We build packaging machines and sell them through dealers to small packing plants. Their staff still stack heavy cartons by hand, so we want a collaborative carton palletizing workstation.

1. It takes cartons from the end of a conveyor and stacks them on two pallets, one at each side. Pallets stand on the floor and measure 1,200 x 1,200 x 150 mm.
2. Cartons run from 400 x 300 x 200 to 600 x 400 x 400 mm and weigh up to 40 kg. Stacks reach 2,600 mm above the floor, at 8 cartons a minute.
3. The conveyor ends between the pallets. Carton tops arrive 600 to 1,100 mm high and may slope 10° in any direction.
4. People work beside it without a fence. The emergency stop has two channels, and neither a stop nor a power cut may drop a carton. Screen and controls lie 900 to 1,450 mm high.
5. Supply: single-phase 220 V, 4 kW; air at 0.6 MPa, at most 450 l/min.
6. Without pallets it covers at most 2,200 x 1,500 mm and weighs at most 600 kg. A truck with forks 150 x 60 mm at 450 mm centres moves it between lines. Floors take M12 anchors.
7. Dealers fit their own grippers, so the tool face is ISO 9409-1-63-4-M6.
8. No motor or power electronics outside the arm may need the arm taken off for replacement.
9. It works in dry halls at 5 to 40 °C, with carton dust.
10. We need 150 a year at a build cost of 27,000 euros. We are a fabrication and machine shop: tooling for the whole station may cost 30,000 euros, and two fitters assemble it.

The designer's answer:

**How far and how high the wrist must go**

The pallets stand 30 mm off the station's body. With a body 740 mm wide and the arm's axis in its middle, the centre of the farthest small carton lies 1.51 m from that axis. The gripper hangs 330 mm below the wrist. The lowest carton top is at 150 + 200 = 350 mm, so the wrist goes down to 680 mm. For the top layer, with 100 mm to lower the carton, it goes up to 3,030 mm.

The links are 980 and 900 mm, or 1,880 mm straight. The tool axis runs 187 mm to one side of the base axis, so the wrist needs 1.50 m along the arm's own direction.

A fixed shoulder at mid-height, 1,855 mm, would be 1,175 mm from both ends of the wrist's travel. That leaves √(1,880² − 1,175²) = 1,468 mm, which is too short. An arm 30 mm longer would just reach. To keep 100 mm in reserve for badly placed pallets it must be 105 mm longer, and carton, gripper and tool joint then add 57 kg × 9.81 × 0.105 = 59 N m at a shoulder that has nothing to spare. So the column lifts. With the shoulder at 1,595 to 2,095 mm in work, the arm reaches 1,609 mm at the bottom layer, where the upper arm stops at 20° below level, and 1,631 mm at the top.

**Six axes, three joint sizes**

A four-axis palletizing linkage keeps its gripper plumb and cannot follow a conveyor that slopes sideways. Six axes can. With the carton's centre 0.7 m from the arm's axis and the shoulder 665 mm above the wrist, a 10° side slope asks about 30° of forearm roll. The conduit outside the arm allows 45°, which by this slope alone is reached at about 0.8 m. But such a roll also swings the tool joint's 166 mm offset 166 × sin 45° = 117 mm in or out, and a slope may run askew. In the worst direction I estimate that more than 45° is needed from about 0.6 to 1.4 m.

Six different joints would need six sets of patterns, and one size throughout would hang shoulder-sized weight at the wrist. Three sizes, each used twice, make 300 joints of each size a year. All have the same layout: frameless motor, strain wave gear, crossed roller bearing, brake, encoders and a ring-shaped drive board, with the cables through the middle.

**Torque, axis by axis**

Each rating is the lesser of motor torque × ratio × 0.8 and what the gear bears.

- Shoulder: carton and gripper at full level reach give 50 × 9.81 × 1.88 = 922 N m. With the arm's own links I estimate 1,640 N m. The motor gives 17 × 120 × 0.8 = 1,632 N m, and the gear is rated 1,547 on average and 2,236 in service. At the farthest carton the load is about 1,400 N m, within the rating.
- Elbow: an estimated 650 N m at worst, of 768.
- Base: I estimate 180 kg m² at the farthest carton. The rated 1,001 N m turns it 90° in about 1.1 s.
- Roll: the offset tool gives 57 × 9.81 × 0.166 = 93 N m, of 768.
- Wrist: a tall carton's centre hangs 530 mm below it. A 10° tilt gives 36 N m, and a grip 100 mm off centre 39 more, of 211.
- Tool: it turns about a nearly plumb axis, so its 176 N m mainly accelerates the carton.

The shoulder's brake holds 20 × 120 = 2,400 N m.

**A column that lifts over its own motor**

About 235 kg moves with a full carton, so the screw pushes 2.3 kN. A 750 W braked servo with a 3:1 gearhead and a 10 mm lead gives 3.8 kN. Servo and screw stand inside the column, which keeps the body narrow.

The column is a 190.5 mm square box with 6.35 mm walls. Its section modulus is 268,000 mm³, so the shoulder's peak 2,236 N m gives 8 MPa above the guides. Two size 25 rails with four blocks guide it. The blocks stand 225 mm apart in height and 250 mm across. Rail seats and block seats are milled after welding, because welding would pull them out of line.

The servo must come out with the arm on. With the column down on its buffers, a 100 mm slot in its rear wall opens onto the servo. The shaft is 30 mm long, and there are 33 mm under the servo to drop it.

**Standing between two pallets**

The base is a T: a 740 mm spine between the pallets and a 1,350 mm crossbar behind them. A full rectangle would take the pallets' floor. Two tunnels, 250 x 97 mm at 455 mm centres, take the forks.

The tipping line passes about 0.5 m from the arm's axis, so 560 kg × 9.81 × 0.5 = 2,750 N m resists the shoulder's 2,236. That is too little beside people, so four feet take M12 anchors.

**Holding cardboard**

Side clamps need gaps between the cartons on the pallet, so the gripper holds from above by suction. Its 48 cups of 41 mm cover 342 x 267 mm and fit the smallest carton. At only 0.3 bar below the room, 48 × 1,320 mm² × 0.03 N/mm² = 1,900 N, against the carton's 392 N. Each half has its own ejector. The air valves are open without current, so a stop or power cut leaves the vacuum on while the works' air lasts.

**What 150 a year and 30,000 euros of tooling allow**

- Joint housings, covers and the arm's foot are A356 sand castings, machined only at seats, faces and holes. Die-casting tools for three housing sizes would use up the tooling money. The housings need one core and stock on their bores.
- Base, mast and column are S235 plate and sawn sections, welded and powder coated.
- The cabinet is 1.9 mm sheet, laser-cut and bent. Its roof slopes at the front to carry the screen.
- Arm tubes are 6061-T6, 139.7 and 114.3 mm, bonded and screwed to turned ends. At the shoulder's full 1,640 N m the larger one sees about 26 MPa at its row of screw holes, where the wall is bored to 5.75 mm.
- Gears, motors, bearings, rails, ball screw, controller and switchgear are bought.

**Leads past things that move**

The mains, air and sensor leads from the rear pass the lift in two ducts on the deck. Power, bus and air for the arm hang in a loop inside the mast, which takes up the stroke. The gripper's air tubes run in a 34 mm conduit outside the arm. It is easy to replace, but limits the base to ±170°, the roll to ±45°, the wrist to ±90° from plumb and the tool to ±135°.

The emergency stop makes the drives brake. Half a second later it opens two contactors, which also break two stop lines to the joints.

**Assembly and service**

The mast is bolted to the base, the lift drive stands on its foot, and the column is lowered over it. Electrics are mounted in the open; then the cabinet slides on from the front. Joints are built as cartridges and screwed into their housings, and the arm grows joint by joint. Drive boards lie under covers with four screws.

**Check against the brief**

1. Two pallets: met.
2. 40 kg: not shown yet. At the farthest carton the estimated 1,400 N m leave only about a tenth below the gear's 1,547, and the motor's lasting torque is unproved. The arm's masses and the mean torque over a cycle have to be worked out before the heat run. At full level reach, beyond the pallets' need, the shoulder gear is 6% over its average rating and the motor has no margin. Stacks of 2,600 mm: met, with about 110 mm of reach to spare at the bottom layer and 130 mm at the top. Eight a minute: to be tested.
3. Conveyor heights: met for the arm, whose wrist is then at 930 to 1,430 mm. But under a 400 mm carton with its top at 600 mm, only 600 − 400 − 150 = 50 mm are left above the deck for the conveyor's bed. The buyer must be asked how deep the beds are. Slope: met for cartons nearer than about 0.6 m to the arm's axis. From there to about 1.4 m it is missed on low conveyors, where some slopes need more roll than the conduit allows. Cartons must come crosswise to a conveyor end 0.4 m from the arm's axis, which crowds the rear cover: the largest carton's centre then lies at 0.4 + 0.2 = 0.6 m, with no margin, so slopes in every direction have to be tried there.
4. Two-channel stop: met by the circuit. Held cartons: met in a stop, but missed in a power cut once the works' air runs out. A receiver behind a non-return valve must feed the ejectors, and a battery the drives, until the carton is set down; both have to be sized. Work beside people without a fence: missed as long as no scanners guard it. Contact forces: to be tested, and they will limit speed. The base's 90° in 1.1 s moves the farthest carton at 1.57 × 1.51 / 1.1 = 2.2 m/s on average and at twice that, about 4.3 m/s, in mid-turn, so scanners must slow the arm as people come near and stop it before it touches them, at a cost in pace. Their places, their fields and the arm's speed in each field have to be worked out. Screen, stop and buttons: met, about 1,045 to 1,295 mm. Mains isolator: met, at 940 mm. Its 70 mm plate needs at least 900 + 35 = 935 mm, and its body ends at 940 + 22 = 962 mm, 90 mm below the buttons' stems.
5. Power: missed when all run at their ratings. Arm, lift drive and 24 V supply take 3,000 + 220 × 4.2 + 240 = 4,164 W, before losses. The controller must hold the arm below 3 kW while the lift runs; how far below has to be worked out before release. Air: met, two ejectors at 200 l/min.
6. Footprint: met, 1,963 x 1,356 mm over feet and screw heads. Mass: about 520 kg, to be weighed. Forks and anchors: met; balance on the forks is to be tested.
7. Tool face: met in its 63 mm circle, four M6 threads and 40 mm pilot. The pin hole misses: it is drawn at 6.02 mm, where 6 H7 ends at 6.012, and must be reamed to H7.
8. Service: met for the lift servo and cabinet electronics. A new ball screw does need the arm and column off.
9. Dust and heat: to be tested. The joints are shut and uncooled. I estimate that the wrist motor can hold only about 140 N m for long; its 211 is for minutes. The shoulder motor needs a heat run.
10. Cost: not costed. Three joint sizes, sand castings, welded sections and bought drives serve it. Tooling: not costed either; patterns, core boxes and the die for the gripper's extruded body have to be quoted against the 30,000 euros. Two fitters: not shown, until the hours per station are worked out for 150 a year.

**Open points**

The model below has none of these changes yet.

- Receiver, battery, scanners and the arm's power limit while the lift runs: they hold up its release.
- Pin hole to 6 H7: it holds up the tool flange.
- Depth of the conveyors' beds: it holds up the base, whose deck lies under them.
- Conveyor's end and crosswise cartons: they hold up no part, but belong in the installation plan once the slopes have been tried.

design.py (build123d, millimetres) builds the pieces and their assembly, and ends with product, the parts list, where each made piece names the folder of its shop programs. Part 1 of 5:

FILE: design.py
"""Two-pallet carton palletizing station: T-shaped base, cabinet, lifting column, six-axis 40 kg arm, vacuum gripper."""
import functools
import math
from collections import defaultdict, namedtuple
from dataclasses import dataclass

from build123d import *


# ---------------------------------------------------------------- stock and standard sizes
SHEET, STRIP, PLATE, DECK, SLAB = 1.9, 3.04, 4.76, 6.35, 19.05
PITCH = {3: 0.5, 4: 0.7, 5: 0.8, 6: 1, 8: 1.25, 10: 1.5, 12: 1.75, 14: 2, 16: 2, 22: 1.5}
CLEARANCE = {3: 3.4, 4: 4.5, 5: 5.5, 6: 6.6, 8: 9, 10: 11, 12: 13.5, 14: 15.5, 16: 17.5}
CAP_HEAD = {3: 5.5, 4: 7, 5: 8.5, 6: 10, 8: 13, 10: 16, 12: 18, 14: 21, 16: 24}  # ISO 4762
HEX_KEY = {3: 2.5, 4: 3, 5: 4, 6: 5, 8: 6, 10: 8, 12: 10, 14: 12, 16: 14}
SUNK_HEAD = 2.24  # ISO 10642, times the thread
G14, G18 = (13.157, 1.337), (9.728, 0.907)  # ISO 228 pipe threads G1/4 and G1/8

# ---------------------------------------------------------------- base
DECK_Z, BASE_FRONT, WING_FACE, BASE_REAR = 150, 830, -657, -930
SPINE_HALF, WING_HALF = 370, 675
WEB_HEIGHT = DECK_Z - DECK
INNER_WEB_Y = 180
TUNNEL_X, TUNNEL_WIDTH, TUNNEL_HEIGHT = (-275, 180), 250, 97
BEAM, BEAM_WALL, BEAM_CORNER = 101.6, 4.76, 6
REAR_SILL_HEIGHT = WEB_HEIGHT - BEAM
SENSOR_Y, SENSOR_Z, SENSOR_PLATE, SENSOR_SCREWS, SENSOR_STUDS = 540, 76, (186, 98), (166, 76), (82, 56)
PAD_SIZE, PAD_THICK, PAD_Z, FOOT_BOLTS = 76.2, 25.4, 53, (46, 30)
FOOT_WIDTH, FOOT_HEIGHT, FOOT_TOE, FOOT_THICK, ANCHOR_OUT = 80, 88.9, 76.2, 9.525, 48
POST, POST_SCREW_Z = 19.05, (16, 128)
BASE_CABLE_X, BASE_CABLE_Y, BASE_CABLE_Z, CABLE_HOLE = -165, 110, 120, 22  # the pallet sensors' leads come up through the deck
DECK_EARTHS = [(325, 100), (-175, -55)]
CORD, CORD_Y, CORD_CLIP_X, CLIP_REACH = 13, -160, (420, 700), 13  # the mains cord on the deck

# ---------------------------------------------------------------- cabinet
CAB_FRONT, CAB_SEAM, CAB_REAR, CAB_HALF, BEVEL = 825, -122, -210, 196, 20
LEDGE_Z, ROOF_Z, CONSOLE_Z, SLOPE = 1060, 1305, 1027, 50
STEP_X, STEP_BEVEL = 410, 82
ROOF_FRONT = CAB_FRONT - (ROOF_Z - CONSOLE_Z) / math.tan(math.radians(SLOPE))
FLANGE, FLANGE_SCREW_Y, FLANGE_SCREW_X, REAR_SCREW_X = 26, 211, (315, 770), -175
DOOR_X, DOOR_Z, DOOR_GAP, DOOR_DEPTH, DOOR_LIP, DOOR_SEAL = (155, 770), (190, 930), 3, 15, 18, 4
DOOR_FOAM, FRAME_OUT = 6, 5  # the foam is squeezed to DOOR_SEAL; its frame reaches this far beyond the opening's edges
HINGE_Z, HINGE_SIZE, HINGE_THICK, HINGE_SCREWS, HINGE_PIN_OUT = (292, 828), 54, 4, (36, 30), 6
LOCK_X, LOCK_Z = 720, (285, 735)
GRILLE, GRILLE_CUT, GRILLE_SCREWS, FRONT_GRILLE_Z, SIDE_GRILLE = 150, 125, 136, 290, (585, 1035)
ISOLATOR_Z, ISOLATOR_PLATE, ISOLATOR_SCREWS = 940, 70, 48
LAMP_X, LAMP_Y = 502, 153
PANEL, PANEL_CUT, PANEL_SCREWS, PANEL_DOWN = (326, 346), (292, 312), (306, 260), 176  # along the slope, across
BUTTON_DOWN, BUTTON_PITCH = 128, 53
LEDGE_SCREW = (-140, 150)
REGULATOR_Z, REGULATOR_SCREWS, INLET_Z, INLET_Y = 560, 60, 185, 160
MOUNT_X, MOUNT_Y, MOUNT_TOP, MOUNT_THICK = (335, 785), (-115, 180), 950, 2.66
RAIL_LOW_Z, RAIL_HIGH_Z = 625, 850  # DIN rails
CLINCH_HOLE = {4: 5.4, 5: 6.4}  # for self-clinching nuts

# ---------------------------------------------------------------- lift
MAST_Z = (DECK_Z + SLAB, 1050)
BUFFER, BUFFER_HEIGHT, BUFFER_STUD, BUFFER_X, BUFFER_Y, STRIKER = 50, 30, 16, 58, 125, 12.7
STROKE, COLUMN, COLUMN_WALL, COLUMN_CORNER, COLUMN_Z = 520, 190.5, 6.35, 12.7, (MAST_Z[0] + BUFFER_HEIGHT, 1345)
COLUMN_VENT, COLUMN_VENT_X, COLUMN_VENT_Z = 50, 40, (250, 330, 410)
SERVICE_SLOT, SERVICE_TOP, SERVICE_CORNER, GREASE_HOLE = 100, 510, 12, 22
TOP_PLATE, TOP_THICK, ARM_BOLTS, ARM_DOWEL_Y = 216, 28, 170, 88
MAST_FOOT_X, MAST_FOOT_HALF, MAST_BOLT_X, MAST_BOLT_Y, MAST_PAD = (-110, 315), 166, (-85, 10, 290), 150, 63.5
DUCT, DUCT_WALL = 25.4, 1.6
SERVO_LEAD, SERVO_LEAD_X, SERVO_CLIP_Y = 9, 132, (-50, -105)
CARRIAGE_STOCK, CARRIAGE_THICK, CARRIAGE_HALF, CARRIAGE_Z = 15.88, 12.7, 150, (COLUMN_Z[0], 520)
GUIDE_Y, GUIDE_Z, GUIDE_PITCH, GUIDE_HEIGHT, BLOCK_Z, BLOCK_SCREWS = 125, (190, 1050), 60, 40, (250, 475), 35  # size 25 profile rail
RAIL_WIDTH, RAIL_WAIST, RAIL_HEIGHT, RAIL_SEAT, BLOCK_WIDTH = 23, 17, 22, 13, 48
RAIL_PAD, RAIL_PAD_THICK = 31.75, 15.5
BLOCK_X = COLUMN / 2 + CARRIAGE_THICK
MAST_X = BLOCK_X + GUIDE_HEIGHT + RAIL_PAD_THICK
MAST_DEPTH, MAST_WIDTH, MAST_WALL, MAST_CORNER = 101.6, 304.8, 6.35, 9.5
STOP_PAD, STOP_END, STOP_NOSE, STOP_HEIGHT, STOP_SCREW_X = 56, 255, 40, 150, (182, 214, 246)
END_SENSOR, END_SENSOR_Y, END_SENSOR_GAP, END_SENSOR_LEAD = 65, -82, 2.5, 8  # the last: how far before the buffers they switch
MAST_GLAND_Y, MAST_GLAND_Z, LOOP_Y, LOOP_Z = 122, (940, 880, 830), 132, 470
BELL_Z, BELL_HEIGHT, BELL_FLANGE, TOWER_CIRCLE = 442, 100, 12, 132
TOWER_ANGLES, TOWER_SEAT, TOWER_SINK = (60, 120, 240, 300), 22.5, 2  # with the column down on its buffers, the servo leaves by the slot in its rear wall
SERVO_CIRCLE, SERVO_PILOT, SUPPORT_CIRCLE, SUPPORT_PILOT = 90, 70, 70, 57  # 80 mm servo flange; FK20 support unit
TOWER_TUBE, PUSH_TUBE = (22.225, 4.76), (82.55, 19.05)  # outside, wall
COUPLING_Z, COUPLING_SCREW_Y, COUPLING_SCREW_Z = (5, 60), 16, (22, 51)
NUT_Z, NUT_BODY, NUT_LENGTH, NUT_FLANGE, NUT_CIRCLE, SCREW_TOP, SCREW_LEAD = 585, 50, 90, 12, 65, 1210, 10  # 32 x 10 ball screw
NUT_TURN, NUT_ANGLES = 22.5, (-45, 0, 45, 135, 180, 225)  # DIN 69051 flange, turned so that its grease port faces the rear
DROP_X, DROP_HOLE, BUNDLE, BUNDLE_TIE_Z = 232, 40, 25, (1130, 1230)
HEAD_X, HEAD_HALF, HEAD_Z, HEAD_SCREWS = (TOP_PLATE / 2, 270), 100, (COLUMN_Z[1] + TOP_THICK, 1438), (176, 34)
HEAD_GLANDS = ((0, 25), (31, 16), (-31, 16))  # y and thread: power and bus, signals, air
SHELF, SHELF_SCREWS = (100, 100), (64, 70)
ELBOW_FITTING_X, CONNECTOR_Z = 160, 1415

# ---------------------------------------------------------------- arm
SHOULDER_Z, UPPER_ARM, FOREARM = 1585, 980, 900
UPPER_RISE, FOREARM_FALL = 54.5, 38  # degrees from level
JOINT_GAP, BAND, BAND_STRETCH, BLEND, CAST_WALL = 1, 1.5, 0.5, 6, 6
FLANGE_RIM, FLANGE_BACK, DOWEL = 14, 1.5, 5
SCREW_LEAN, SCREW_EDGE, SCREW_GRIP = 15, 7.5, 1.8  # at the joint faces: degrees toward the mouth, from the band's far edge, threads' diameters in the spigot
SPIGOT, SPIGOT_STEP, RIM, SKIRT, COVER_WALL, COVER_SCREW_IN = 7, 4, 16, 14, 4.5, 10.5
COVER_SCREW_ANGLES, RAMP_SPAN = (40, 135, 225, 320), (0.02, 0.58)
COVER_SEAT, SEAL_WASHER, O_RING, O_RING_ROOM = SPIGOT + 2, 0.8, 2, (2.5, 1.6)  # the last: width and depth of the cover's rebate
BEARING_PRESS, STATOR_SHRINK, TUBE_SLIP, TUBE_PRESS = 0.01, 0.09, 0.02, 0.04  # on the diameter
CAP_FRONT, CAP_LAP, GEAR_PILOT = 2.5, 4, 2
SHIM, SHIM_STEP, SHIM_ROOM, NIP = 0.2, 0.02, 1, 0.03  # in front of each ring of the output bearing: thickness, its steps, room on the diameter, and how far ring and shim are nipped
ROTOR_BEARING, COLLAR, STATOR_KEY_ANGLE = 7, 8, 30  # width of the 6809, 6808 and 6806; the shaft's collar between bearing and rotor
FLOOR_RECESS, CARRIER_RECESS = 22, 14  # widths of the rings in which the windings' ends lie
ROTOR_RIM, ROTOR_WEB, ROTOR_HUB = 6, 5, 4  # walls; the rim with its magnets
CARRIER, CARRIER_BOSS, READER_PILLAR, ENCODER_HUB = 7, 4, 8, 6
BOARD, BOARD_GAP, BOARD_NOTCH = 1.6, 3, 24
PHASE_ANGLES, LEAD_LAG, SUPPLY_ANGLE, BRIDGE_MIDDLE = (257, 197, 137), 38, 50, 9.3  # the boards' terminals; a phase's lead and transistors lie clockwise of its own
TERMINAL_ANGLES = (*PHASE_ANGLES, SUPPLY_ANGLE, -SUPPLY_ANGLE)
TERMINALS, LUG = {4: (7, 6.5), 5: (10, 8.5)}, 1.2  # by thread: side and height
TERMINAL_PINS, PIN_HOLE = {4: (-2.935, 2.935), 5: (-4.435, 0, 4.435)}, 1.85  # their rows, both ways
CORES = {2.5: (3, 16), 6: (4.4, 19), 10: (5.5, 23), 16: (6.5, 25)}  # by mm2: diameter in 200 degree FEP, and length of its lug
BUS_PLUG, ENCODER_PLUG, BRAKE_PLUG = (5, 2.5, 5.75, 9.8), (6, 2, 4.5, 8), (2, 2, 4.5, 8)  # JST XH and PH: poles, pitch, width, mated height
PLUGS = dict(tube=(BUS_PLUG, -70), boss=(BUS_PLUG, 0), encoder=(ENCODER_PLUG, 60), brake=(BRAKE_PLUG, -47))  # and their angles on the board
ARM_FOOT_FLANGE, SPOT_FACE, FOOT_NOTCH = 24, 2, (80, 9, 5)
TOOL_LENGTH, TOOL_CIRCLE, TOOL_PILOT, TOOL_BORE_LENGTH, TOOL_FACE = 54, 63, 40, 23, 80  # ISO 9409-1-63-4-M6

Gear = namedtuple("Gear", "size outside reach width pilot cup boss boss_thick bore")  # a cup-type strain wave component set; reach: from its boss to its circular spline


@dataclass(frozen=True)
class Joint:
    """One size of joint. z runs along its axis from the nose to the cover; the side boss points along x."""
    name: str
    barrel: float  # radii of the barrel and of the nose and boss
    neck: float
    boss_z: float
    boss_out: float
    rear: float  # from the boss's axis to the top of the cover
    step: float  # where the nose swells to the barrel
    ramp: float
    ribs: int
    socket: float  # radius and depth of the joint face
    depth: float
    face_screws: tuple  # count, thread, length
    bearing: tuple  # bore, outside and width of the crossed roller bearing
    bearing_z: float
    seal: tuple  # bore, outside, width; the bearing's shoulders have the same diameters
    disc: float
    gear: Gear
    case_bolts: tuple  # thread, circle's radius, lengths into the housing and into the can
    output_bolts: tuple  # thread, circle's radius, length
    can_flange: float
    ledge: float
    can: float
    can_screw: int  # thread of the carrier's screws in the can's wall
    stator: tuple  # radius, length, and how far its windings stand beyond the stack
    rotor: float  # radius
    recess: tuple  # depths for the windings, in the can's floor and in the carrier
    key: tuple  # diameter and length of the stator's pin
    leads: float  # radius at which the motor's leads come out
    journal: float  # diameters of the rotor bearings
    seat: float
    nose: tuple  # diameters of the shaft in the wave generator and of its circlip's groove, the circlip's thickness
    tube: tuple  # outside, bore, outside and width of its bearing
    brake: tuple  # radius, length, screws' circle's radius
    small: int  # thread of the brake's screws
    terminal: int  # thread
    phase: float  # mm2
    fets: tuple  # a transistor's room along and across the board's ring, and how many lie in parallel

    top = property(lambda j: j.boss_z + j.rear)
    seam = property(lambda j: j.top - j.ramp - SKIRT)
    offset = property(lambda j: j.boss_out + JOINT_GAP + j.boss_z)
    reducer = property(lambda j: j.gear.outside / 2)
    shoulder_z = property(lambda j: j.bearing_z - SHIM + NIP)
    disc_z = property(lambda j: j.bearing_z + j.bearing[2])
    gear_z = property(lambda j: j.disc_z + j.disc)
    spline_z = property(lambda j: (j.gear_z + j.gear.reach, j.gear_z + j.gear.reach + j.gear.width))
    generator_z = property(lambda j: (j.spline_z[0], j.spline_z[1] - GEAR_PILOT - 1.5))
    ledge_z = property(lambda j: j.spline_z[1] + j.can_flange)
    floor_z = property(lambda j: j.spline_z[1] + ROTOR_BEARING)
    collar_z = property(lambda j: j.floor_z + COLLAR)
    stator_z = property(lambda j: j.floor_z - j.recess[0] + 1)
    stator_end = property(lambda j: j.stator_z + j.stator[1])
    stack_z = property(lambda j: (j.stator_z + j.stator[2], j.stator_end - j.stator[2]))
    carrier_z = property(lambda j: j.stator_end + 1 - j.recess[1])
    brake_z = property(lambda j: j.carrier_z + CARRIER)
    reader_z = property(lambda j: j.brake_z + j.brake[1] + READER_PILLAR)
    shaft_z = property(lambda j: (j.spline_z[0] - 4, j.reader_z - 1))
    tube_z = property(lambda j: (j.bearing_z - 3, j.reader_z + ENCODER_HUB))
    board = property(lambda j: (j.brake[0] + 1, j.barrel - RIM - 1.5))
    board_z = property(lambda j: j.brake_z + BOARD_GAP)
    terminal_r = property(lambda j: j.board[1] - TERMINALS[j.terminal][0] / 2 - 2)
    window_z = property(lambda j: (j.ledge_z + 8, j.ledge_z + j.ledge + 25))


LARGE = Joint("Large", barrel=108, neck=102, boss_z=105, boss_out=133, rear=130, step=22, ramp=13, ribs=7, socket=79, depth=19, face_screws=(20, 6, 30),
              bearing=(100, 150, 20), bearing_z=14, seal=(115, 135, 8), disc=6, gear=Gear(58, 195, 48, 25, 156, 146, 92.8, 5.8, 46), case_bolts=(10, 87.5, 130, 110), output_bolts=(14, 35, 30),
              can_flange=10, ledge=20, can=78, can_screw=3, stator=(72, 66, 5), rotor=56, recess=(5, 3), key=(4, 8), leads=60.5,
              journal=45, seat=58, nose=(42, 39.5, 1.75), tube=(25, 21, 37, 7), brake=(54, 20, 47.5), small=4, terminal=5, phase=16, fets=(14.2, 10.7, 2))
MEDIUM = Joint("Medium", barrel=90, neck=83, boss_z=91, boss_out=126, rear=112, step=22, ramp=11, ribs=7, socket=63, depth=19, face_screws=(12, 6, 25),
               bearing=(80, 120, 16), bearing_z=11.5, seal=(92, 110, 7), disc=6, gear=Gear(45, 155, 38, 19, 124, 114, 72, 4.5, 36), case_bolts=(8, 70, 110, 90), output_bolts=(12, 27, 25),
               can_flange=10, ledge=19, can=64, can_screw=4, stator=(56, 50, 5), rotor=40, recess=(5, 0), key=(5, 10), leads=49,
               journal=40, seat=52, nose=(36, 34, 1.75), tube=(20, 17, 32, 7), brake=(45, 20, 39), small=4, terminal=5, phase=6, fets=(14.2, 10.7, 1))
SMALL = Joint("Small", barrel=70, neck=62, boss_z=65, boss_out=100, rear=98, step=30, ramp=9, ribs=5, socket=45, depth=17, face_screws=(10, 5, 20),
              bearing=(60, 90, 13), bearing_z=10.5, seal=(68, 82, 6), disc=4.5, gear=Gear(32, 110, 28, 14, 90, 81, 52, 3.2, 26), case_bolts=(5, 50, 80, 70), output_bolts=(8, 20, 20),
              can_flange=7, ledge=12, can=46, can_screw=3, stator=(39, 34, 7), rotor=27, recess=(0, 0), key=(5, 10), leads=33,
              journal=30, seat=42, nose=(26, 24.9, 1.2), tube=(15, 12.5, 24, 5), brake=(30, 15, 26.5), small=3, terminal=4, phase=2.5, fets=(7.5, 5.8, 1))

Tube = namedtuple("Tube", "d wall screw")
UPPER_TUBE, FORE_TUBE = Tube(139.7, 6.35, 6), Tube(114.3, 4.76, 5)
UPPER_ROOT, UPPER_HEAD, FORE_ROOT, FORE_HEAD = 85, 80, 90, 25  # from the joint face to the tube
SLEEVE, SLEEVE_SCREW, SLEEVE_SCREWS, SLEEVE_WALL = 50, 25, 8, 9
SKIM, GLUE_LINE = 0.6, 0.1  # the tubes' ends are bored true for the sleeves
CONDUIT, CONDUIT_OFF, STRAP, STRAP_SLOTS = 34, 30, 18, 14

# ---------------------------------------------------------------- gripper
SPACER_LENGTH, SPACER_STEM, SPACER_FLANGE = 100, 42, 10
ADAPTER, ADAPTER_THICK, ADAPTER_SCREW_X = (150, 250), 7.94, 60
BODY_LENGTH, BODY_WIDTH, BODY_HEIGHT, BODY_Y, BODY_BOSS_Y = 350, 130, 52, 70, 45
BODY_PORTS, EJECTOR_Z, EJECTOR = (118, 38), 37, 20
END_BLOCK, END_GASKET = (130, 54, 16), 0.8
CUP_PITCH, CUP_ROWS, CUP_COLUMNS, CUP, CUP_HEIGHT = 43, 3, 8, 41, 50

X, Y, Z = Vector(1, 0, 0), Vector(0, 1, 0), Vector(0, 0, 1)


# ================================================================ features
def polar(r, angle, z=0.0):
    return Vector(r * math.cos(math.radians(angle)), r * math.sin(math.radians(angle)), z)


def circle_of(count, r, z=0.0, start=0.0):
    return [polar(r, start + 360 * k / count, z) for k in range(count)]


def corners(a, b=None):
    return [(u * a / 2, v * (b or a) / 2) for u in (-1, 1) for v in (-1, 1)]


def frame(origin, z=Z, x=None):
    return Plane(origin=origin, z_dir=z, x_dir=x).location


def outline(points, plane=Plane.XY):
    """A sketch through (u, v); a third number rounds that corner, or chamfers it if negative."""
    stops = []
    for before, (u, v, *size), after in zip(points[-1:] + points[:-1], points, points[1:] + points[:1]):
        here = Vector(u, v)
        if not size or not size[0]:
            stops.append([here])
            continue
        a, b = ((Vector(*p[:2]) - here).normalized() for p in (before, after))
        half = math.radians(a.get_angle(b)) / 2
        back = -size[0] if size[0] < 0 else size[0] / math.tan(half)
        middle = [] if size[0] < 0 else [here + (a + b).normalized() * size[0] * (1 / math.sin(half) - 1)]
        stops.append([here + a * back, *middle, here + b * back])
    edges = []
    for stop, following in zip(stops, stops[1:] + stops[:1]):
        if len(stop) > 1:
            edges.append(Edge.make_three_point_arc(*stop) if len(stop) == 3 else Edge.make_line(*stop))
        if (following[0] - stop[-1]).length > 1e-6:
            edges.append(Edge.make_line(stop[-1], following[0]))
    face = Face(Wire(edges))
    return Sketch([plane * (face if face.normal_at().Z > 0 else -face)])


def inner_side(path, t):
    """The sheet's other face, to the left of the path, and whether each corner turns left."""
    ways = [(Vector(*b) - Vector(*a)).normalized() for a, b in zip(path, path[1:])]
    pairs = list(zip(ways[:1] + ways, ways + ways[-1:]))
    points = [Vector(*p) + Z.cross(a + b) * t / (1 + a.dot(b)) for p, (a, b) in zip(path, pairs)]
    return [(p.X, p.Y) for p in points], [a.cross(b).Z for a, b in pairs]


def folded(path, plane, t=SHEET):
    """Section of a sheet to the left of the path, bent to an inside radius of its thickness."""
    other, turns = inner_side(path, t)
    radius = lambda turn: 0 if abs(turn) < 1e-9 else 2 * t if turn > 0 else t
    return outline([(*p, radius(k)) for p, k in zip(path, turns)] + [(*p, radius(-k)) for p, k in zip(other, turns)][::-1], plane)


def turn(points, mode=Mode.ADD):
    revolve(outline(points, Plane.XZ), Axis.Z, mode=mode)


def ring(inner, outer, z0, z1, mode=Mode.ADD):
    turn([(inner, z0), (outer, z0), (outer, z1), (inner, z1)], mode)


def block(x, y, z, r=0, mode=Mode.ADD):
    """A block between the pairs x, y and z, with upright edges of radius r."""
    (x0, x1), (y0, y1), (z0, z1) = sorted(x), sorted(y), sorted(z)
    extrude(outline([(x0, y0, r), (x1, y0, r), (x1, y1, r), (x0, y1, r)], Plane.XY.offset(z0)), z1 - z0, mode=mode)


def span(size, middle=0.0):
    return middle - size / 2, middle + size / 2


def pins(places, d, length, along=Z, mode=Mode.SUBTRACT):
    add([Solid.make_cylinder(d / 2, length, Plane(Vector(p), z_dir=along)) for p in places], mode=mode)


def hexagon(across, z0, z1, mode=Mode.ADD):
    extrude(outline([tuple(p)[:2] for p in circle_of(6, across / math.sqrt(3))], Plane.XY.offset(z0)), z1 - z0, mode=mode)


Hole = namedtuple("Hole", "at along d depth tap thread pitch sink kind", defaults=(0, 0, 0, 0, "drill"))


def plain(places, along, d, depth, **words):
    return [Hole(Vector(p), Vector(along), d, depth, **words) for p in places]


def clear(places, along, size, through):
    return plain(places, along, CLEARANCE[size], through + 0.5)


def tapped(places, along, size, thread, pitch=None):
    pitch = pitch or PITCH[size]
    return plain(places, along, round(size - pitch + 0.001, 1), thread + 2 * pitch, tap=size, thread=thread, pitch=pitch)


def tapped_through(places, along, size, through, pitch=None):
    return tapped(places, along, size, through + 2 * (pitch or PITCH[size]) + 0.1, pitch)


def reamed(places, along, d, depth):
    return plain(places, along, d, depth, kind="ream")


def drill(p, holes):
    """Drills, taps and reams. The piece keeps its list of holes and its shape before them."""
    blank, cutters = p.part, []
    for h in holes:
        point = 0 if h.kind == "flat" else h.d / 2 / math.tan(math.radians(59))
        mouth = [(h.sink / 2 + 0.2, -0.2), (h.d / 2, (h.sink - h.d) / 2)] if h.sink else [(h.tap / 2, -0.2), (h.tap / 2, h.thread), (h.d / 2, h.thread)] if h.tap else [(h.d / 2, -0.2)]
        section = outline([(0, -0.2), *mouth, (h.d / 2, h.depth), (0, h.depth + point)], Plane.XZ).face()
        cutters.append(frame(h.at, h.along) * Rot(0, 0, 30) * Solid.revolve(section, 360, Axis.Z))
    add(cutters, mode=Mode.SUBTRACT)
    p.part.blank, p.part.holes = blank, holes


def moved(holes, place):
    return [h._replace(at=(place * Pos(h.at)).position, along=way(place, h.along)) for h in holes]


def way(place, direction):
    return (place * Pos(direction)).position - place.position


# ================================================================ base
FLANGE_SCREWS = [(x, s * FLANGE_SCREW_Y) for x in FLANGE_SCREW_X for s in (-1, 1)]
REAR_SCREWS = [(REAR_SCREW_X, s * FLANGE_SCREW_Y) for s in (-1, 1)]
MAST_BOLTS = [(x, s * MAST_BOLT_Y) for x in MAST_BOLT_X for s in (-1, 1)]
MOUNT_SCREWS = [(MOUNT_X[0] + 40, 162), (MOUNT_X[1] - 40, 162)]
CONTROLLER_SCREWS = [(MOUNT_X[0] + 40, -97), (MOUNT_X[1] - 40, -97)]
CORD_CLIPS = [(x, CORD_Y + CLIP_REACH) for x in CORD_CLIP_X]
level = lambda points, z: [(x, y, z) for x, y in points]


def make_deck():
    half = [(BASE_FRONT, SPINE_HALF, 2), (WING_FACE, SPINE_HALF), (WING_FACE, WING_HALF, 2), (BASE_REAR, WING_HALF, 2)]
    with BuildPart() as p:
        extrude(outline(half + [(x, -y, *r) for x, y, *r in half[::-1]], Plane.XY.offset(WEB_HEIGHT)), DECK)
        pins(level(MAST_BOLTS, WEB_HEIGHT), 19, DECK)
        pins([(BASE_CABLE_X, s * BASE_CABLE_Y, WEB_HEIGHT) for s in (-1, 1)], CABLE_HOLE, DECK)
        drill(p, tapped_through(level(FLANGE_SCREWS + REAR_SCREWS + MOUNT_SCREWS + CONTROLLER_SCREWS, DECK_Z), -Z, 6, DECK) + tapped_through(level(DECK_EARTHS + CORD_CLIPS, DECK_Z), -Z, 5, DECK))
    return p.part


def make_spine_web():
    notches = []
    for x in TUNNEL_X:
        left, right = span(TUNNEL_WIDTH + 2 * STRIP, x)
        notches += [(left, 0), (left, TUNNEL_HEIGHT + STRIP, 2 * STRIP), (right, TUNNEL_HEIGHT + STRIP, 2 * STRIP), (right, 0)]
    with BuildPart() as p:
        extrude(outline([(WING_FACE, 0), *notches, (BASE_FRONT - PLATE, 0), (BASE_FRONT - PLATE, WEB_HEIGHT), (WING_FACE, WEB_HEIGHT)], Plane.XZ), PLATE / 2, both=True)
    return p.part


def make_front_plate():
    with BuildPart() as p:
        block((BASE_FRONT - PLATE, BASE_FRONT), span(2 * SPINE_HALF), (0, WEB_HEIGHT))
    return p.part


def make_cross_plate():
    with BuildPart() as p:
        block((WING_FACE - PLATE, WING_FACE), span(2 * (WING_HALF - STRIP)), (0, WEB_HEIGHT))
        for s in (-1, 1):
            extrude(outline([(s * SENSOR_Y + u * 58, SENSOR_Z + v * 38, 6) for u, v in ((-1, -1), (1, -1), (1, 1), (-1, 1))], Plane.YZ.offset(WING_FACE)), -PLATE, mode=Mode.SUBTRACT)
        pins([(WING_FACE, s * BASE_CABLE_Y, BASE_CABLE_Z) for s in (-1, 1)], CABLE_HOLE, PLATE, -X)  # sensor leads
        drill(p, tapped_through([(WING_FACE, s * SENSOR_Y + u, SENSOR_Z + v) for s in (-1, 1) for u, v in corners(*SENSOR_SCREWS)], -X, 5, PLATE))
    return p.part


def make_fork_tunnel():
    half, top = TUNNEL_WIDTH / 2 + STRIP, TUNNEL_HEIGHT + STRIP
    with BuildPart() as p:
        extrude(folded([(half, 0), (half, top), (-half, top), (-half, 0)], Plane.XZ, STRIP), SPINE_HALF, both=True)
    return p.part


def box_tube(width, height, wall, r, z):
    block(span(width), span(height), z, r)
    block(span(width - 2 * wall), span(height - 2 * wall), z, max(r - wall, 0), Mode.SUBTRACT)


def make_rear_beam():
    with BuildPart() as p:
        box_tube(BEAM, BEAM, BEAM_WALL, BEAM_CORNER, span(2 * WING_HALF))
    return p.part


def make_mast_pad():
    with BuildPart() as p:
        block(MAST_FOOT_X, span(MAST_PAD), (-SLAB, 0))
        drill(p, tapped_through([(x, 0, 0) for x in MAST_BOLT_X], -Z, 16, SLAB))
    return p.part


def make_foot_pad():
    with BuildPart() as p:
        block(span(PAD_SIZE), span(PAD_SIZE), (0, PAD_THICK))
        drill(p, tapped_through(level(corners(*FOOT_BOLTS), PAD_THICK), -Z, 10, PAD_THICK))
    return p.part


def make_anchor_foot():
    with BuildPart() as p:
        extrude(outline([(0, 0), (FOOT_TOE, 0), (FOOT_TOE, FOOT_THICK), (FOOT_THICK, FOOT_THICK), (FOOT_THICK, FOOT_HEIGHT), (0, FOOT_HEIGHT)], Plane.XZ), FOOT_WIDTH / 2, both=True)
        drill(p, clear([(FOOT_THICK, y, PAD_Z + z) for y, z in corners(*FOOT_BOLTS)], -X, 10, FOOT_THICK) + clear([(ANCHOR_OUT, 0, FOOT_THICK)], -Z, 12, FOOT_THICK))  # M12 floor anchor
    return p.part


def make_post(height):
    with BuildPart() as p:
        block(span(POST), span(POST), (0, height))
        drill(p, tapped_through([(0, POST / 2, z) for z in POST_SCREW_Z if z < height], -Y, 5, POST))
    return p.part


def make_rear_sill():
    with BuildPart() as p:
        block(span(PLATE), span(2 * (WING_HALF - STRIP - POST)), (0, REAR_SILL_HEIGHT))
    return p.part


POST_X, REAR_SILL_X = WING_FACE - PLATE - POST / 2, BASE_REAR + POST / 2
WING_SCREWS = [(POST_X, z) for z in POST_SCREW_Z] + [(REAR_SILL_X, POST_SCREW_Z[0])]


def make_wing_end():
    beam_x, beam_z = BASE_REAR + BEAM + 0.5, REAR_SILL_HEIGHT - 0.5
    with BuildPart() as p:
        extrude(outline([(BASE_REAR, 0.5), (WING_FACE, 0.5), (WING_FACE, WEB_HEIGHT - 0.5), (beam_x, WEB_HEIGHT - 0.5), (beam_x, beam_z, 5), (BASE_REAR, beam_z)], Plane.XZ), STRIP / 2, both=True)
        pins([(x, -STRIP, z) for x, z in WING_SCREWS], CLEARANCE[5], 2 * STRIP, Y)
    return p.part


def make_sensor_plate():
    with BuildPart() as p:
        block(span(SENSOR_PLATE[0]), span(SENSOR_PLATE[1]), (0, STRIP), 8)
        pins([(0, 0, 0)], 34, STRIP)
        pins(level(corners(*SENSOR_SCREWS), 0), CLEARANCE[5], STRIP)
        pins(level(corners(*SENSOR_STUDS), 0), CLEARANCE[4], STRIP)
    return p.part


# ================================================================ cabinet
ROOF_PATH = [(CAB_FRONT, CONSOLE_Z), (ROOF_FRONT, ROOF_Z), (STEP_X, ROOF_Z), (STEP_X, LEDGE_Z + STEP_BEVEL), (STEP_X - STEP_BEVEL, LEDGE_Z), (CAB_SEAM, LEDGE_Z)]
UNDER_ROOF, ROOF_TURNS = inner_side(ROOF_PATH, SHEET)
under_console = lambda x: UNDER_ROOF[0][1] + (UNDER_ROOF[0][0] - x) * math.tan(math.radians(SLOPE))
DOWN_SLOPE, OFF_SLOPE = Vector(math.cos(math.radians(SLOPE)), 0, -math.sin(math.radians(SLOPE))), Vector(math.sin(math.radians(SLOPE)), 0, math.cos(math.radians(SLOPE)))
CONSOLE = frame(Vector(ROOF_FRONT, 0, ROOF_Z) + DOWN_SLOPE * PANEL_DOWN, OFF_SLOPE, DOWN_SLOPE)
FRONT_VENT, ISOLATOR = (frame((CAB_FRONT, 0, z), X, Y) for z in (FRONT_GRILLE_Z, ISOLATOR_Z))
SIDE_VENT = frame((SIDE_GRILLE[0], CAB_HALF, SIDE_GRILLE[1]), Y, -X)
HINGE_X = DOOR_X[0] + DOOR_GAP / 2
hinge_screws = lambda side: [(HINGE_X + side * HINGE_SCREWS[0] / 2, -CAB_HALF, z + s * HINGE_SCREWS[1] / 2) for z in HINGE_Z for s in (-1, 1)]
SLOT_HALF = COLUMN / 2 + 3.75


def cut_out(place, size, screws, r=3):
    """A device's opening and its four screw holes, in the sheet under that place."""
    plane = Plane(place)
    extrude(outline([(u * size[0] / 2, v * size[1] / 2, r) for u, v in ((-1, -1), (1, -1), (1, 1), (-1, 1))], plane), -SHEET, mode=Mode.SUBTRACT)
    pins([plane.from_local_coords(c) for c in level(corners(*screws), 0)], CLEARANCE[4], SHEET, -plane.z_dir)


def side_path(side, top):
    path = [(CAB_HALF + FLANGE, DECK_Z), (CAB_HALF - SHEET, DECK_Z), (CAB_HALF - SHEET, top)]
    return path[::-1] if side > 0 else [(-y, z) for y, z in path]


def side_panel(side):
    front = CAB_FRONT - BEVEL - SHEET * math.sqrt(0.5)
    under = [(*p, SHEET if k > 0 else 2 * SHEET) for p, k in zip(UNDER_ROOF[1:-1], ROOF_TURNS[1:-1])]
    extrude(folded(side_path(side, ROOF_Z), Plane.YZ.offset(CAB_SEAM)), front - CAB_SEAM)
    extrude(outline([(CAB_SEAM, 0), (front, 0), (front, under_console(front)), *under, UNDER_ROOF[-1]], Plane.XZ), 300, both=True, mode=Mode.INTERSECT)
    pins([(x, side * FLANGE_SCREW_Y, DECK_Z) for x in FLANGE_SCREW_X], 8, SHEET)


def make_door_side():
    with BuildPart() as p:
        side_panel(-1)
        block(DOOR_X, (-CAB_HALF, 0), DOOR_Z, mode=Mode.SUBTRACT)
        pins(hinge_screws(-1), CLEARANCE[5], SHEET, Y)
    return p.part


def make_vent_side():
    with BuildPart() as p:
        side_panel(1)
        cut_out(SIDE_VENT, (GRILLE_CUT,) * 2, (GRILLE_SCREWS,))
    return p.part


def make_front_panel():
    path = [(CAB_FRONT - BEVEL, -CAB_HALF), (CAB_FRONT, BEVEL - CAB_HALF), (CAB_FRONT, CAB_HALF - BEVEL), (CAB_FRONT - BEVEL, CAB_HALF)]
    low, length = UNDER_ROOF[0][1], BEVEL * math.sqrt(2)
    with BuildPart() as p:
        extrude(folded(path, Plane.XY.offset(DECK_Z)), low - DECK_Z)
        for s in (-1, 1):  # the bevels rise with the console
            plane = Plane((CAB_FRONT, s * (CAB_HALF - BEVEL), 0), x_dir=(-1, s, 0), z_dir=(s, 1, 0))
            extrude(outline([(3, low), (length, low), (length, under_console(CAB_FRONT - BEVEL))], plane), -s * SHEET)
        cut_out(FRONT_VENT, (GRILLE_CUT,) * 2, (GRILLE_SCREWS,))
        cut_out(ISOLATOR, (46, 46), (ISOLATOR_SCREWS,), r=23)
    return p.part


def make_roof():
    tip, clip = (ROOF_Z - CONSOLE_Z) / math.sin(math.radians(SLOPE)) - PANEL_DOWN, BEVEL / math.cos(math.radians(SLOPE))
    with BuildPart() as p:
        extrude(folded(ROOF_PATH, Plane.XZ), CAB_HALF, both=True)
        for s in (-1, 1):
            extrude(outline([(tip, s * (CAB_HALF - BEVEL)), (tip, s * CAB_HALF), (tip - clip, s * CAB_HALF)], Plane(CONSOLE)), -SHEET, mode=Mode.SUBTRACT)
        cut_out(CONSOLE, PANEL_CUT, PANEL_SCREWS, r=8)
        pins([(LAMP_X, s * LAMP_Y, ROOF_Z) for s in (-1, 1)], 22.5, SHEET, -Z)
        pins([(DROP_X, 0, LEDGE_Z)], DROP_HOLE, SHEET, -Z)
        half = [(CAB_SEAM, SLOT_HALF), (SLOT_HALF, SLOT_HALF, 12)]
        extrude(outline(half + [(x, -y, *r) for x, y, *r in half[::-1]], Plane.XY.offset(LEDGE_Z)), -SHEET, mode=Mode.SUBTRACT)
    return p.part


def make_ledge_tab():
    with BuildPart() as p:
        block((-12, 45), span(30), (-DECK, 0), 3)
        drill(p, tapped_through([(0, 0, 0)], -Z, 5, DECK))
    return p.part


def make_rear_cover():
    seam, top = CAB_SEAM - 1, LEDGE_Z - SHEET
    with BuildPart() as p:
        extrude(folded([(seam, CAB_HALF), (CAB_REAR, CAB_HALF), (CAB_REAR, -CAB_HALF), (seam, -CAB_HALF)], Plane.XY.offset(DECK_Z + 3 * SHEET)), top - DECK_Z - 3 * SHEET)
        block((CAB_REAR, CAB_REAR + SHEET), span(2 * CAB_HALF - 8 * SHEET), (DECK_Z + 0.5, DECK_Z + 3 * SHEET))
        for s in (-1, 1):
            extrude(folded(side_path(s, DECK_Z + 3 * SHEET), Plane.YZ.offset(seam)), CAB_REAR + 4 * SHEET - seam)
        pins(level(REAR_SCREWS, DECK_Z), 8, SHEET)
        pins([(CAB_REAR, -INLET_Y, INLET_Z)], 20.5, SHEET, X)  # mains gland
        pins([(CAB_REAR, INLET_Y, REGULATOR_Z)], 16.5, SHEET, X)  # air line
        pins([(CAB_REAR, y, REGULATOR_Z + 35) for y in span(REGULATOR_SCREWS)], CLEARANCE[4], SHEET, X)
    return p.part


def make_rear_ledge():
    half = [(CAB_REAR, CAB_HALF, 2 * SHEET), (CAB_SEAM - 1, CAB_HALF), (CAB_SEAM - 1, SLOT_HALF - 1), (-SLOT_HALF, SLOT_HALF - 1)]
    with BuildPart() as p:
        extrude(outline(half + [(x, -y, *r) for x, y, *r in half[::-1]], Plane.XY.offset(LEDGE_Z)), -SHEET)
        pins([(LEDGE_SCREW[0], s * LEDGE_SCREW[1], LEDGE_Z) for s in (-1, 1)], CLEARANCE[5], SHEET, -Z)
    return p.part


def make_door():  # its corners, like the frame's, are welded shut and dressed; the seams are left out
    (x0, x1), (z0, z1) = ((a + DOOR_GAP, b - DOOR_GAP) for a, b in (DOOR_X, DOOR_Z))
    face, back, relief = -CAB_HALF, DOOR_DEPTH - CAB_HALF, 3 * SHEET
    with BuildPart() as p:
        extrude(folded([(x0, back), (x0, face), (x1, face), (x1, back)], Plane.XY.offset(z0 + relief)), z1 - z0 - 2 * relief)
        extrude(folded([(back, z1), (face, z1), (face, z0), (back, z0)], Plane.YZ.offset(x0 + relief)), x1 - x0 - 2 * relief)
        pins(hinge_screws(1), CLEARANCE[5], SHEET, Y)
        pins([(LOCK_X, face, z) for z in LOCK_Z], 22.5, SHEET, Y)
    return p.part


def make_door_frame():
    (x0, x1), (z0, z1) = ((a - FRAME_OUT - SHEET, b + FRAME_OUT + SHEET) for a, b in (DOOR_X, DOOR_Z))
    edge, floor, relief = SHEET - CAB_HALF, DOOR_DEPTH + DOOR_SEAL + SHEET - CAB_HALF, 3 * SHEET
    with BuildPart() as p:
        extrude(folded([(x1, edge), (x1, floor), (x0, floor), (x0, edge)], Plane.XY.offset(z0 + relief)), z1 - z0 - 2 * relief)
        extrude(folded([(edge, z0), (floor, z0), (floor, z1), (edge, z1)], Plane.YZ.offset(x0 + relief)), x1 - x0 - 2 * relief)
        (u0, u1), (v0, v1) = ((a + DOOR_LIP, b - DOOR_LIP) for a, b in (DOOR_X, DOOR_Z))
        extrude(outline([(u0, v0, 5), (u1, v0, 5), (u1, v1, 5), (u0, v1, 5)], Plane.XZ), CAB_HALF, mode=Mode.SUBTRACT)
    return p.part


def make_door_seal():
    width, height = DOOR_X[1] - DOOR_X[0], DOOR_Z[1] - DOOR_Z[0]
    with BuildPart() as p:
        block(span(width + FRAME_OUT), span(height + FRAME_OUT), (0, DOOR_FOAM), 2)
        block(span(width - 30), span(height - 30), (0, DOOR_FOAM), 5, Mode.SUBTRACT)
    return p.part


MOUNT_FACE = MOUNT_Y[1] - MOUNT_THICK
DIN_RAILS = [(MOUNT_X[0] + 225, RAIL_HIGH_Z, 420), (MOUNT_X[0] + 295, RAIL_LOW_Z, 280)]  # middle, height, length
DRIVE_X, RESISTOR_X, DEVICE_SCREWS = MOUNT_X[0] + 40, MOUNT_X[0] + 110, 186
EARTH = Vector(MOUNT_X[0] + 20, MOUNT_FACE, MOUNT_TOP - 35)
rail_screws = lambda x, z, length: [(x + u, MOUNT_FACE, z) for u in span(length - 16)]
device_screws = lambda x: [(x, MOUNT_FACE, z) for z in span(DEVICE_SCREWS, RAIL_LOW_Z)]
CLINCH_NUTS = {4: [s for r in DIN_RAILS for s in rail_screws(*r)] + device_screws(DRIVE_X) + device_screws(RESISTOR_X), 5: [EARTH]}


def make_mounting_plate():
    with BuildPart() as p:
        extrude(folded([(MOUNT_Y[0], DECK_Z), (MOUNT_Y[1], DECK_Z), (MOUNT_Y[1], MOUNT_TOP), (MOUNT_Y[1] - 25, MOUNT_TOP)], Plane.YZ.offset(MOUNT_X[0]), MOUNT_THICK), MOUNT_X[1] - MOUNT_X[0])
        pins(level(MOUNT_SCREWS + CONTROLLER_SCREWS, DECK_Z), 7, MOUNT_THICK)
        for size, places in CLINCH_NUTS.items():
            pins(places, CLINCH_HOLE[size], MOUNT_THICK, Y)
    return p.part


# ================================================================ lift
GUIDE_SCREW_Z = list(range(GUIDE_Z[0] + GUIDE_PITCH // 2, GUIDE_Z[1], GUIDE_PITCH))
STOP_Z = COLUMN_Z[0] + STRIKER + STROKE + BUFFER_HEIGHT
BLOCK_HOLES = [(COLUMN / 2, s * GUIDE_Y + u, z + v) for s in (-1, 1) for z in BLOCK_Z for u, v in corners(BLOCK_SCREWS)]
BLOCK_LANES = ((GUIDE_Y - BLOCK_WIDTH / 2, CARRIAGE_HALF), (1 + BLOCK_WIDTH / 2 - GUIDE_Y, -CARRIAGE_HALF))  # the first one's wall is the blocks' reference
CARRIAGE_CLAMPS = corners(260, 150)  # holes that it is held by on the mill, from its middle: up, across
TOP_Z = COLUMN_Z[1] + TOP_THICK
NUT_BOLTS = lambda z: [polar(NUT_CIRCLE / 2, a + NUT_TURN, z) for a in NUT_ANGLES]
TOWER_BOLTS = lambda z: [polar(TOWER_CIRCLE / 2, a, z) for a in TOWER_ANGLES]
STOP_SCREWS = [(x, STRIKER + z) for x in STOP_SCREW_X for z in (15, STOP_HEIGHT - 15)]
END_SENSOR_X, END_SENSOR_Z = COLUMN / 2 + CARRIAGE_STOCK + END_SENSOR_GAP, (CARRIAGE_Z[0] + END_SENSOR_LEAD, CARRIAGE_Z[1] + STROKE - END_SENSOR_LEAD)
MAST_GLANDS = [(z, thread) for z, (_, thread) in zip(MAST_GLAND_Z, HEAD_GLANDS)]
SERVO_CLIPS = [(SERVO_LEAD_X - CLIP_REACH, y) for y in SERVO_CLIP_Y]
BUFFERS = [(BUFFER_X, s * BUFFER_Y) for s in (-1, 1)]
GREASE_Z = NUT_Z + NUT_FLANGE / 2
DUCT_X, DUCT_Y, DUCT_Z = (MAST_FOOT_X[0], round(MAST_X + MAST_DEPTH)), MAST_FOOT_HALF + DUCT / 2, DECK_Z + DUCT / 2


def make_mast_foot():  # the tower's seats are cut on the welded mast, square to the rails' seats
    with BuildPart() as p:
        block(MAST_FOOT_X, span(2 * MAST_FOOT_HALF), (DECK_Z, MAST_Z[0]), 12)
        drill(p, plain(level(MAST_BOLTS, MAST_Z[0]), -Z, 19, SLAB + 0.5) + plain(TOWER_BOLTS(MAST_Z[0]), -Z, TOWER_SEAT, TOWER_SINK, kind="flat") + tapped_through(TOWER_BOLTS(MAST_Z[0] - TOWER_SINK), -Z, 12, SLAB - TOWER_SINK)
              + tapped_through(level(BUFFERS, MAST_Z[0]), -Z, 10, SLAB) + tapped(level(SERVO_CLIPS, MAST_Z[0]), -Z, 5, 9))
    return p.part

def make_cable_duct():  # takes the fixed leads past the lift, below all that moves
    with BuildPart() as p:
        box_tube(DUCT, DUCT, DUCT_WALL, 2 * DUCT_WALL, DUCT_X)
    return p.part


def make_mast():
    middle, front = MAST_X + MAST_DEPTH / 2, MAST_DEPTH / 2
    with BuildPart() as p:
        box_tube(MAST_DEPTH, MAST_WIDTH, MAST_WALL, MAST_CORNER, MAST_Z)
        drill(p, [h for s in (-1, 1) for h in tapped_through([(x - middle, s * MAST_WIDTH / 2, STOP_Z + z) for x, z in STOP_SCREWS], -s * Y, 8, MAST_WALL)]
              + tapped_through([(-front, END_SENSOR_Y, z) for z in END_SENSOR_Z], X, 12, MAST_WALL, 1) + plain([(front, END_SENSOR_Y, z) for z in END_SENSOR_Z], -X, CABLE_HOLE, MAST_WALL + 1)
              + [h for z, thread in MAST_GLANDS for h in tapped_through([(front, MAST_GLAND_Y, z)], -X, thread, MAST_WALL, 1.5)])
    return p.part


def make_rail_pad():  # its seat and the rail's reference shoulder are cut on the welded mast
    with BuildPart() as p:
        block(GUIDE_Z, span(RAIL_PAD), (0, SLAB))
        block(GUIDE_Z, (-RAIL_PAD, RAIL_WIDTH / 2), (RAIL_PAD_THICK, SLAB), mode=Mode.SUBTRACT)
        drill(p, tapped([(z, 0, RAIL_PAD_THICK) for z in GUIDE_SCREW_Z], -Z, 6, 9))
    return p.part


def make_stop_block():
    x0, top = BUFFER_X - STOP_PAD / 2, STRIKER + STOP_HEIGHT
    with BuildPart() as p:
        extrude(outline([(x0, STRIKER, 3), (STOP_END, STRIKER, 3), (STOP_END, top, 3), (MAST_X, top, 10), (x0, STRIKER + STOP_NOSE, 10)], Plane.XZ), STRIKER / 2, both=True)
        drill(p, clear([(x, STRIKER / 2, z) for x, z in STOP_SCREWS], -Y, 8, STRIKER))
    return p.part


def make_stop_pad():
    with BuildPart() as p:
        block(span(STOP_PAD), (-BUFFER / 2, MAST_WIDTH / 2 + STRIKER - BUFFER_Y), (0, STRIKER), 3)
        drill(p, tapped_through([(0, 0, 0)], Z, 10, STRIKER))
    return p.part


def make_striker():  # meets the whole face of a buffer at both ends of the stroke
    with BuildPart() as p:
        block((BUFFER_X - STOP_PAD / 2, COLUMN / 2), span(CARRIAGE_HALF - COLUMN / 2), (0, STRIKER), 3)
    return p.part


def make_column():
    half, low = SERVICE_SLOT / 2, COLUMN_Z[0] - 1
    with BuildPart() as p:
        box_tube(COLUMN, COLUMN, COLUMN_WALL, COLUMN_CORNER, COLUMN_Z)
        extrude(outline([(-half, low), (half, low), (half, SERVICE_TOP, SERVICE_CORNER), (-half, SERVICE_TOP, SERVICE_CORNER)], Plane.YZ), -COLUMN, mode=Mode.SUBTRACT)  # for servo and coupling
        drill(p, [h for out in (-Y, Y) for h in plain([out * COLUMN / 2 + X * u + Z * z for u in span(2 * COLUMN_VENT_X) for z in COLUMN_VENT_Z], -out, COLUMN_VENT, COLUMN_WALL + 1)]
              + plain([(-COLUMN / 2, 0, GREASE_Z)], X, GREASE_HOLE, COLUMN_WALL + 1))  # air for the servo, and the grease gun's way
    return p.part


def make_carriage():  # the blocks' seats are milled on the welded column, square to its top plate
    back = Plane.YZ.offset(COLUMN / 2)
    with BuildPart() as p:
        extrude(outline([(y, z, 3) for y, z in ((-CARRIAGE_HALF, CARRIAGE_Z[0]), (CARRIAGE_HALF, CARRIAGE_Z[0]), (CARRIAGE_HALF, CARRIAGE_Z[1]), (-CARRIAGE_HALF, CARRIAGE_Z[1]))], back), CARRIAGE_STOCK)
        extrude(outline([(y, z, 20) for y, z in ((-60, 250), (60, 250), (60, 470), (-60, 470))], back), CARRIAGE_STOCK, mode=Mode.SUBTRACT)
        for lane in BLOCK_LANES:
            block((BLOCK_X, MAST_X), lane, CARRIAGE_Z, mode=Mode.SUBTRACT)
        drill(p, clear([(BLOCK_X, y, z) for _, y, z in BLOCK_HOLES], -X, 6, CARRIAGE_THICK)
              + clear([(COLUMN / 2 + CARRIAGE_STOCK, y, sum(CARRIAGE_Z) / 2 + z) for z, y in CARRIAGE_CLAMPS], -X, 6, CARRIAGE_STOCK))
    return p.part


def make_top_plate():
    with BuildPart() as p:
        block(span(TOP_PLATE), span(TOP_PLATE), (0, TOP_THICK), 14)
        drill(p, tapped_through(level(corners(ARM_BOLTS), TOP_THICK), -Z, 16, TOP_THICK) + clear(NUT_BOLTS(TOP_THICK), -Z, 8, TOP_THICK)
              + reamed([(0, s * ARM_DOWEL_Y, TOP_THICK) for s in (-1, 1)], -Z, 7.98, 12))
    return p.part


def make_tower_spacer():  # the four are faced to one length, within 0.02
    with BuildPart() as p:
        ring(TOWER_TUBE[0] / 2 - TOWER_TUBE[1], TOWER_TUBE[0] / 2, MAST_Z[0] - TOWER_SINK, BELL_Z + TOWER_SINK)
    return p.part


def make_bell_housing():
    with BuildPart() as p:
        turn([(SERVO_PILOT / 2, 0, -0.5), (80, 0, -0.5), (80, BELL_FLANGE, -0.5), (52, BELL_FLANGE, 2), (52, BELL_HEIGHT, -1), (SUPPORT_PILOT / 2, BELL_HEIGHT, -0.5),
              (SUPPORT_PILOT / 2, BELL_HEIGHT - 30), (SERVO_PILOT / 2, BELL_HEIGHT - 37)])
        drill(p, plain(TOWER_BOLTS(0), Z, TOWER_SEAT, TOWER_SINK, kind="flat") + clear(TOWER_BOLTS(TOWER_SINK), Z, 12, BELL_FLANGE - TOWER_SINK) + tapped(circle_of(4, SERVO_CIRCLE / 2, 0, 45), Z, 6, 13)
              + tapped(circle_of(4, SUPPORT_CIRCLE / 2, BELL_HEIGHT, 45), -Z, 6, 13) + plain([(52, COUPLING_SCREW_Y, z) for z in COUPLING_SCREW_Z], -X, 12, 28))
    return p.part


def make_push_tube():  # both ends are faced; the upper one finds its place in the top plate's clearance holes with the column down
    (low, high), r = (NUT_Z + NUT_FLANGE, COLUMN_Z[1]), PUSH_TUBE[0] / 2
    bore, pilot, deep = r - PUSH_TUBE[1], NUT_BODY / 2 + 0.02, NUT_Z + NUT_LENGTH + 2
    with BuildPart() as p:
        turn([(pilot, low, -1), (r, low), (r, high), (bore, high), (bore, deep), (pilot, deep)])
        drill(p, tapped(NUT_BOLTS(low), Z, 8, 20) + tapped(NUT_BOLTS(high), -Z, 8, 20))
    return p.part


HEAD_MIDDLE = sum(HEAD_Z) / 2 + 1
HEAD_FRONT_SCREWS = [(HEAD_X[1], y, HEAD_MIDDLE + z) for y, z in corners(*HEAD_SCREWS)]
HEAD_FLOOR_SCREWS = [(HEAD_X[0] + SHELF[0] / 2 + x, y) for x, y in corners(*SHELF_SCREWS)]
VALVE_AT, VALVE_SCREWS = (195, 69), 70


def make_head_shelf():
    with BuildPart() as p:
        block((HEAD_X[0], HEAD_X[0] + SHELF[0]), span(SHELF[1]), (TOP_Z - DECK, TOP_Z), 3)
        drill(p, tapped_through(level(HEAD_FLOOR_SCREWS, TOP_Z), -Z, 5, DECK))
    return p.part


def make_head_tray():
    (x0, x1), (z0, z1) = HEAD_X, HEAD_Z
    with BuildPart() as p:
        extrude(folded([(x0, z1), (x0, z0), (x1, z0), (x1, z1)], Plane.XZ), HEAD_HALF, both=True)
        pins([(x0, 0, CONNECTOR_Z)], 36, SHEET, X)
        pins(level(HEAD_FLOOR_SCREWS, z0), CLEARANCE[5], SHEET)
        pins(HEAD_FRONT_SCREWS, CLEARANCE[4], SHEET, -X)
        pins([(x1, 0, HEAD_MIDDLE - 4)], 22.5, SHEET, -X)
        for y, thread in HEAD_GLANDS:
            pins([(DROP_X, y, z0)], thread + 0.5, SHEET)
        pins([(x, VALVE_AT[1], z0) for x in span(VALVE_SCREWS, VALVE_AT[0])], CLEARANCE[4], SHEET)
    return p.part


def make_head_cover():
    (x0, x1), (z0, z1) = HEAD_X, HEAD_Z
    low, rear, inside = z0 + SHEET + 0.5, x0 + 2 * SHEET + 0.5, x1 - SHEET
    with BuildPart() as p:
        extrude(folded([(HEAD_HALF, low), (HEAD_HALF, z1), (-HEAD_HALF, z1), (-HEAD_HALF, low)], Plane.YZ.offset(rear)), inside - 3 * SHEET - rear)
        block((x0 + SHEET + 0.3, inside - 0.3), span(2 * HEAD_HALF - 8 * SHEET), (z1 - SHEET, z1))
        for s in (-1, 1):
            path = [(inside - 3 * SHEET, s * HEAD_HALF), (inside, s * HEAD_HALF), (inside, s * (HEAD_HALF - 20))]
            extrude(folded(path[::-s], Plane.XY.offset(z0 + 3 * SHEET)), z1 - z0 - 6 * SHEET)
        pins([(ELBOW_FITTING_X, -HEAD_HALF, HEAD_MIDDLE - 2)], 32.5, SHEET, Y)
        pins(HEAD_FRONT_SCREWS, CLEARANCE[4], 2 * SHEET, -X)
    return p.part
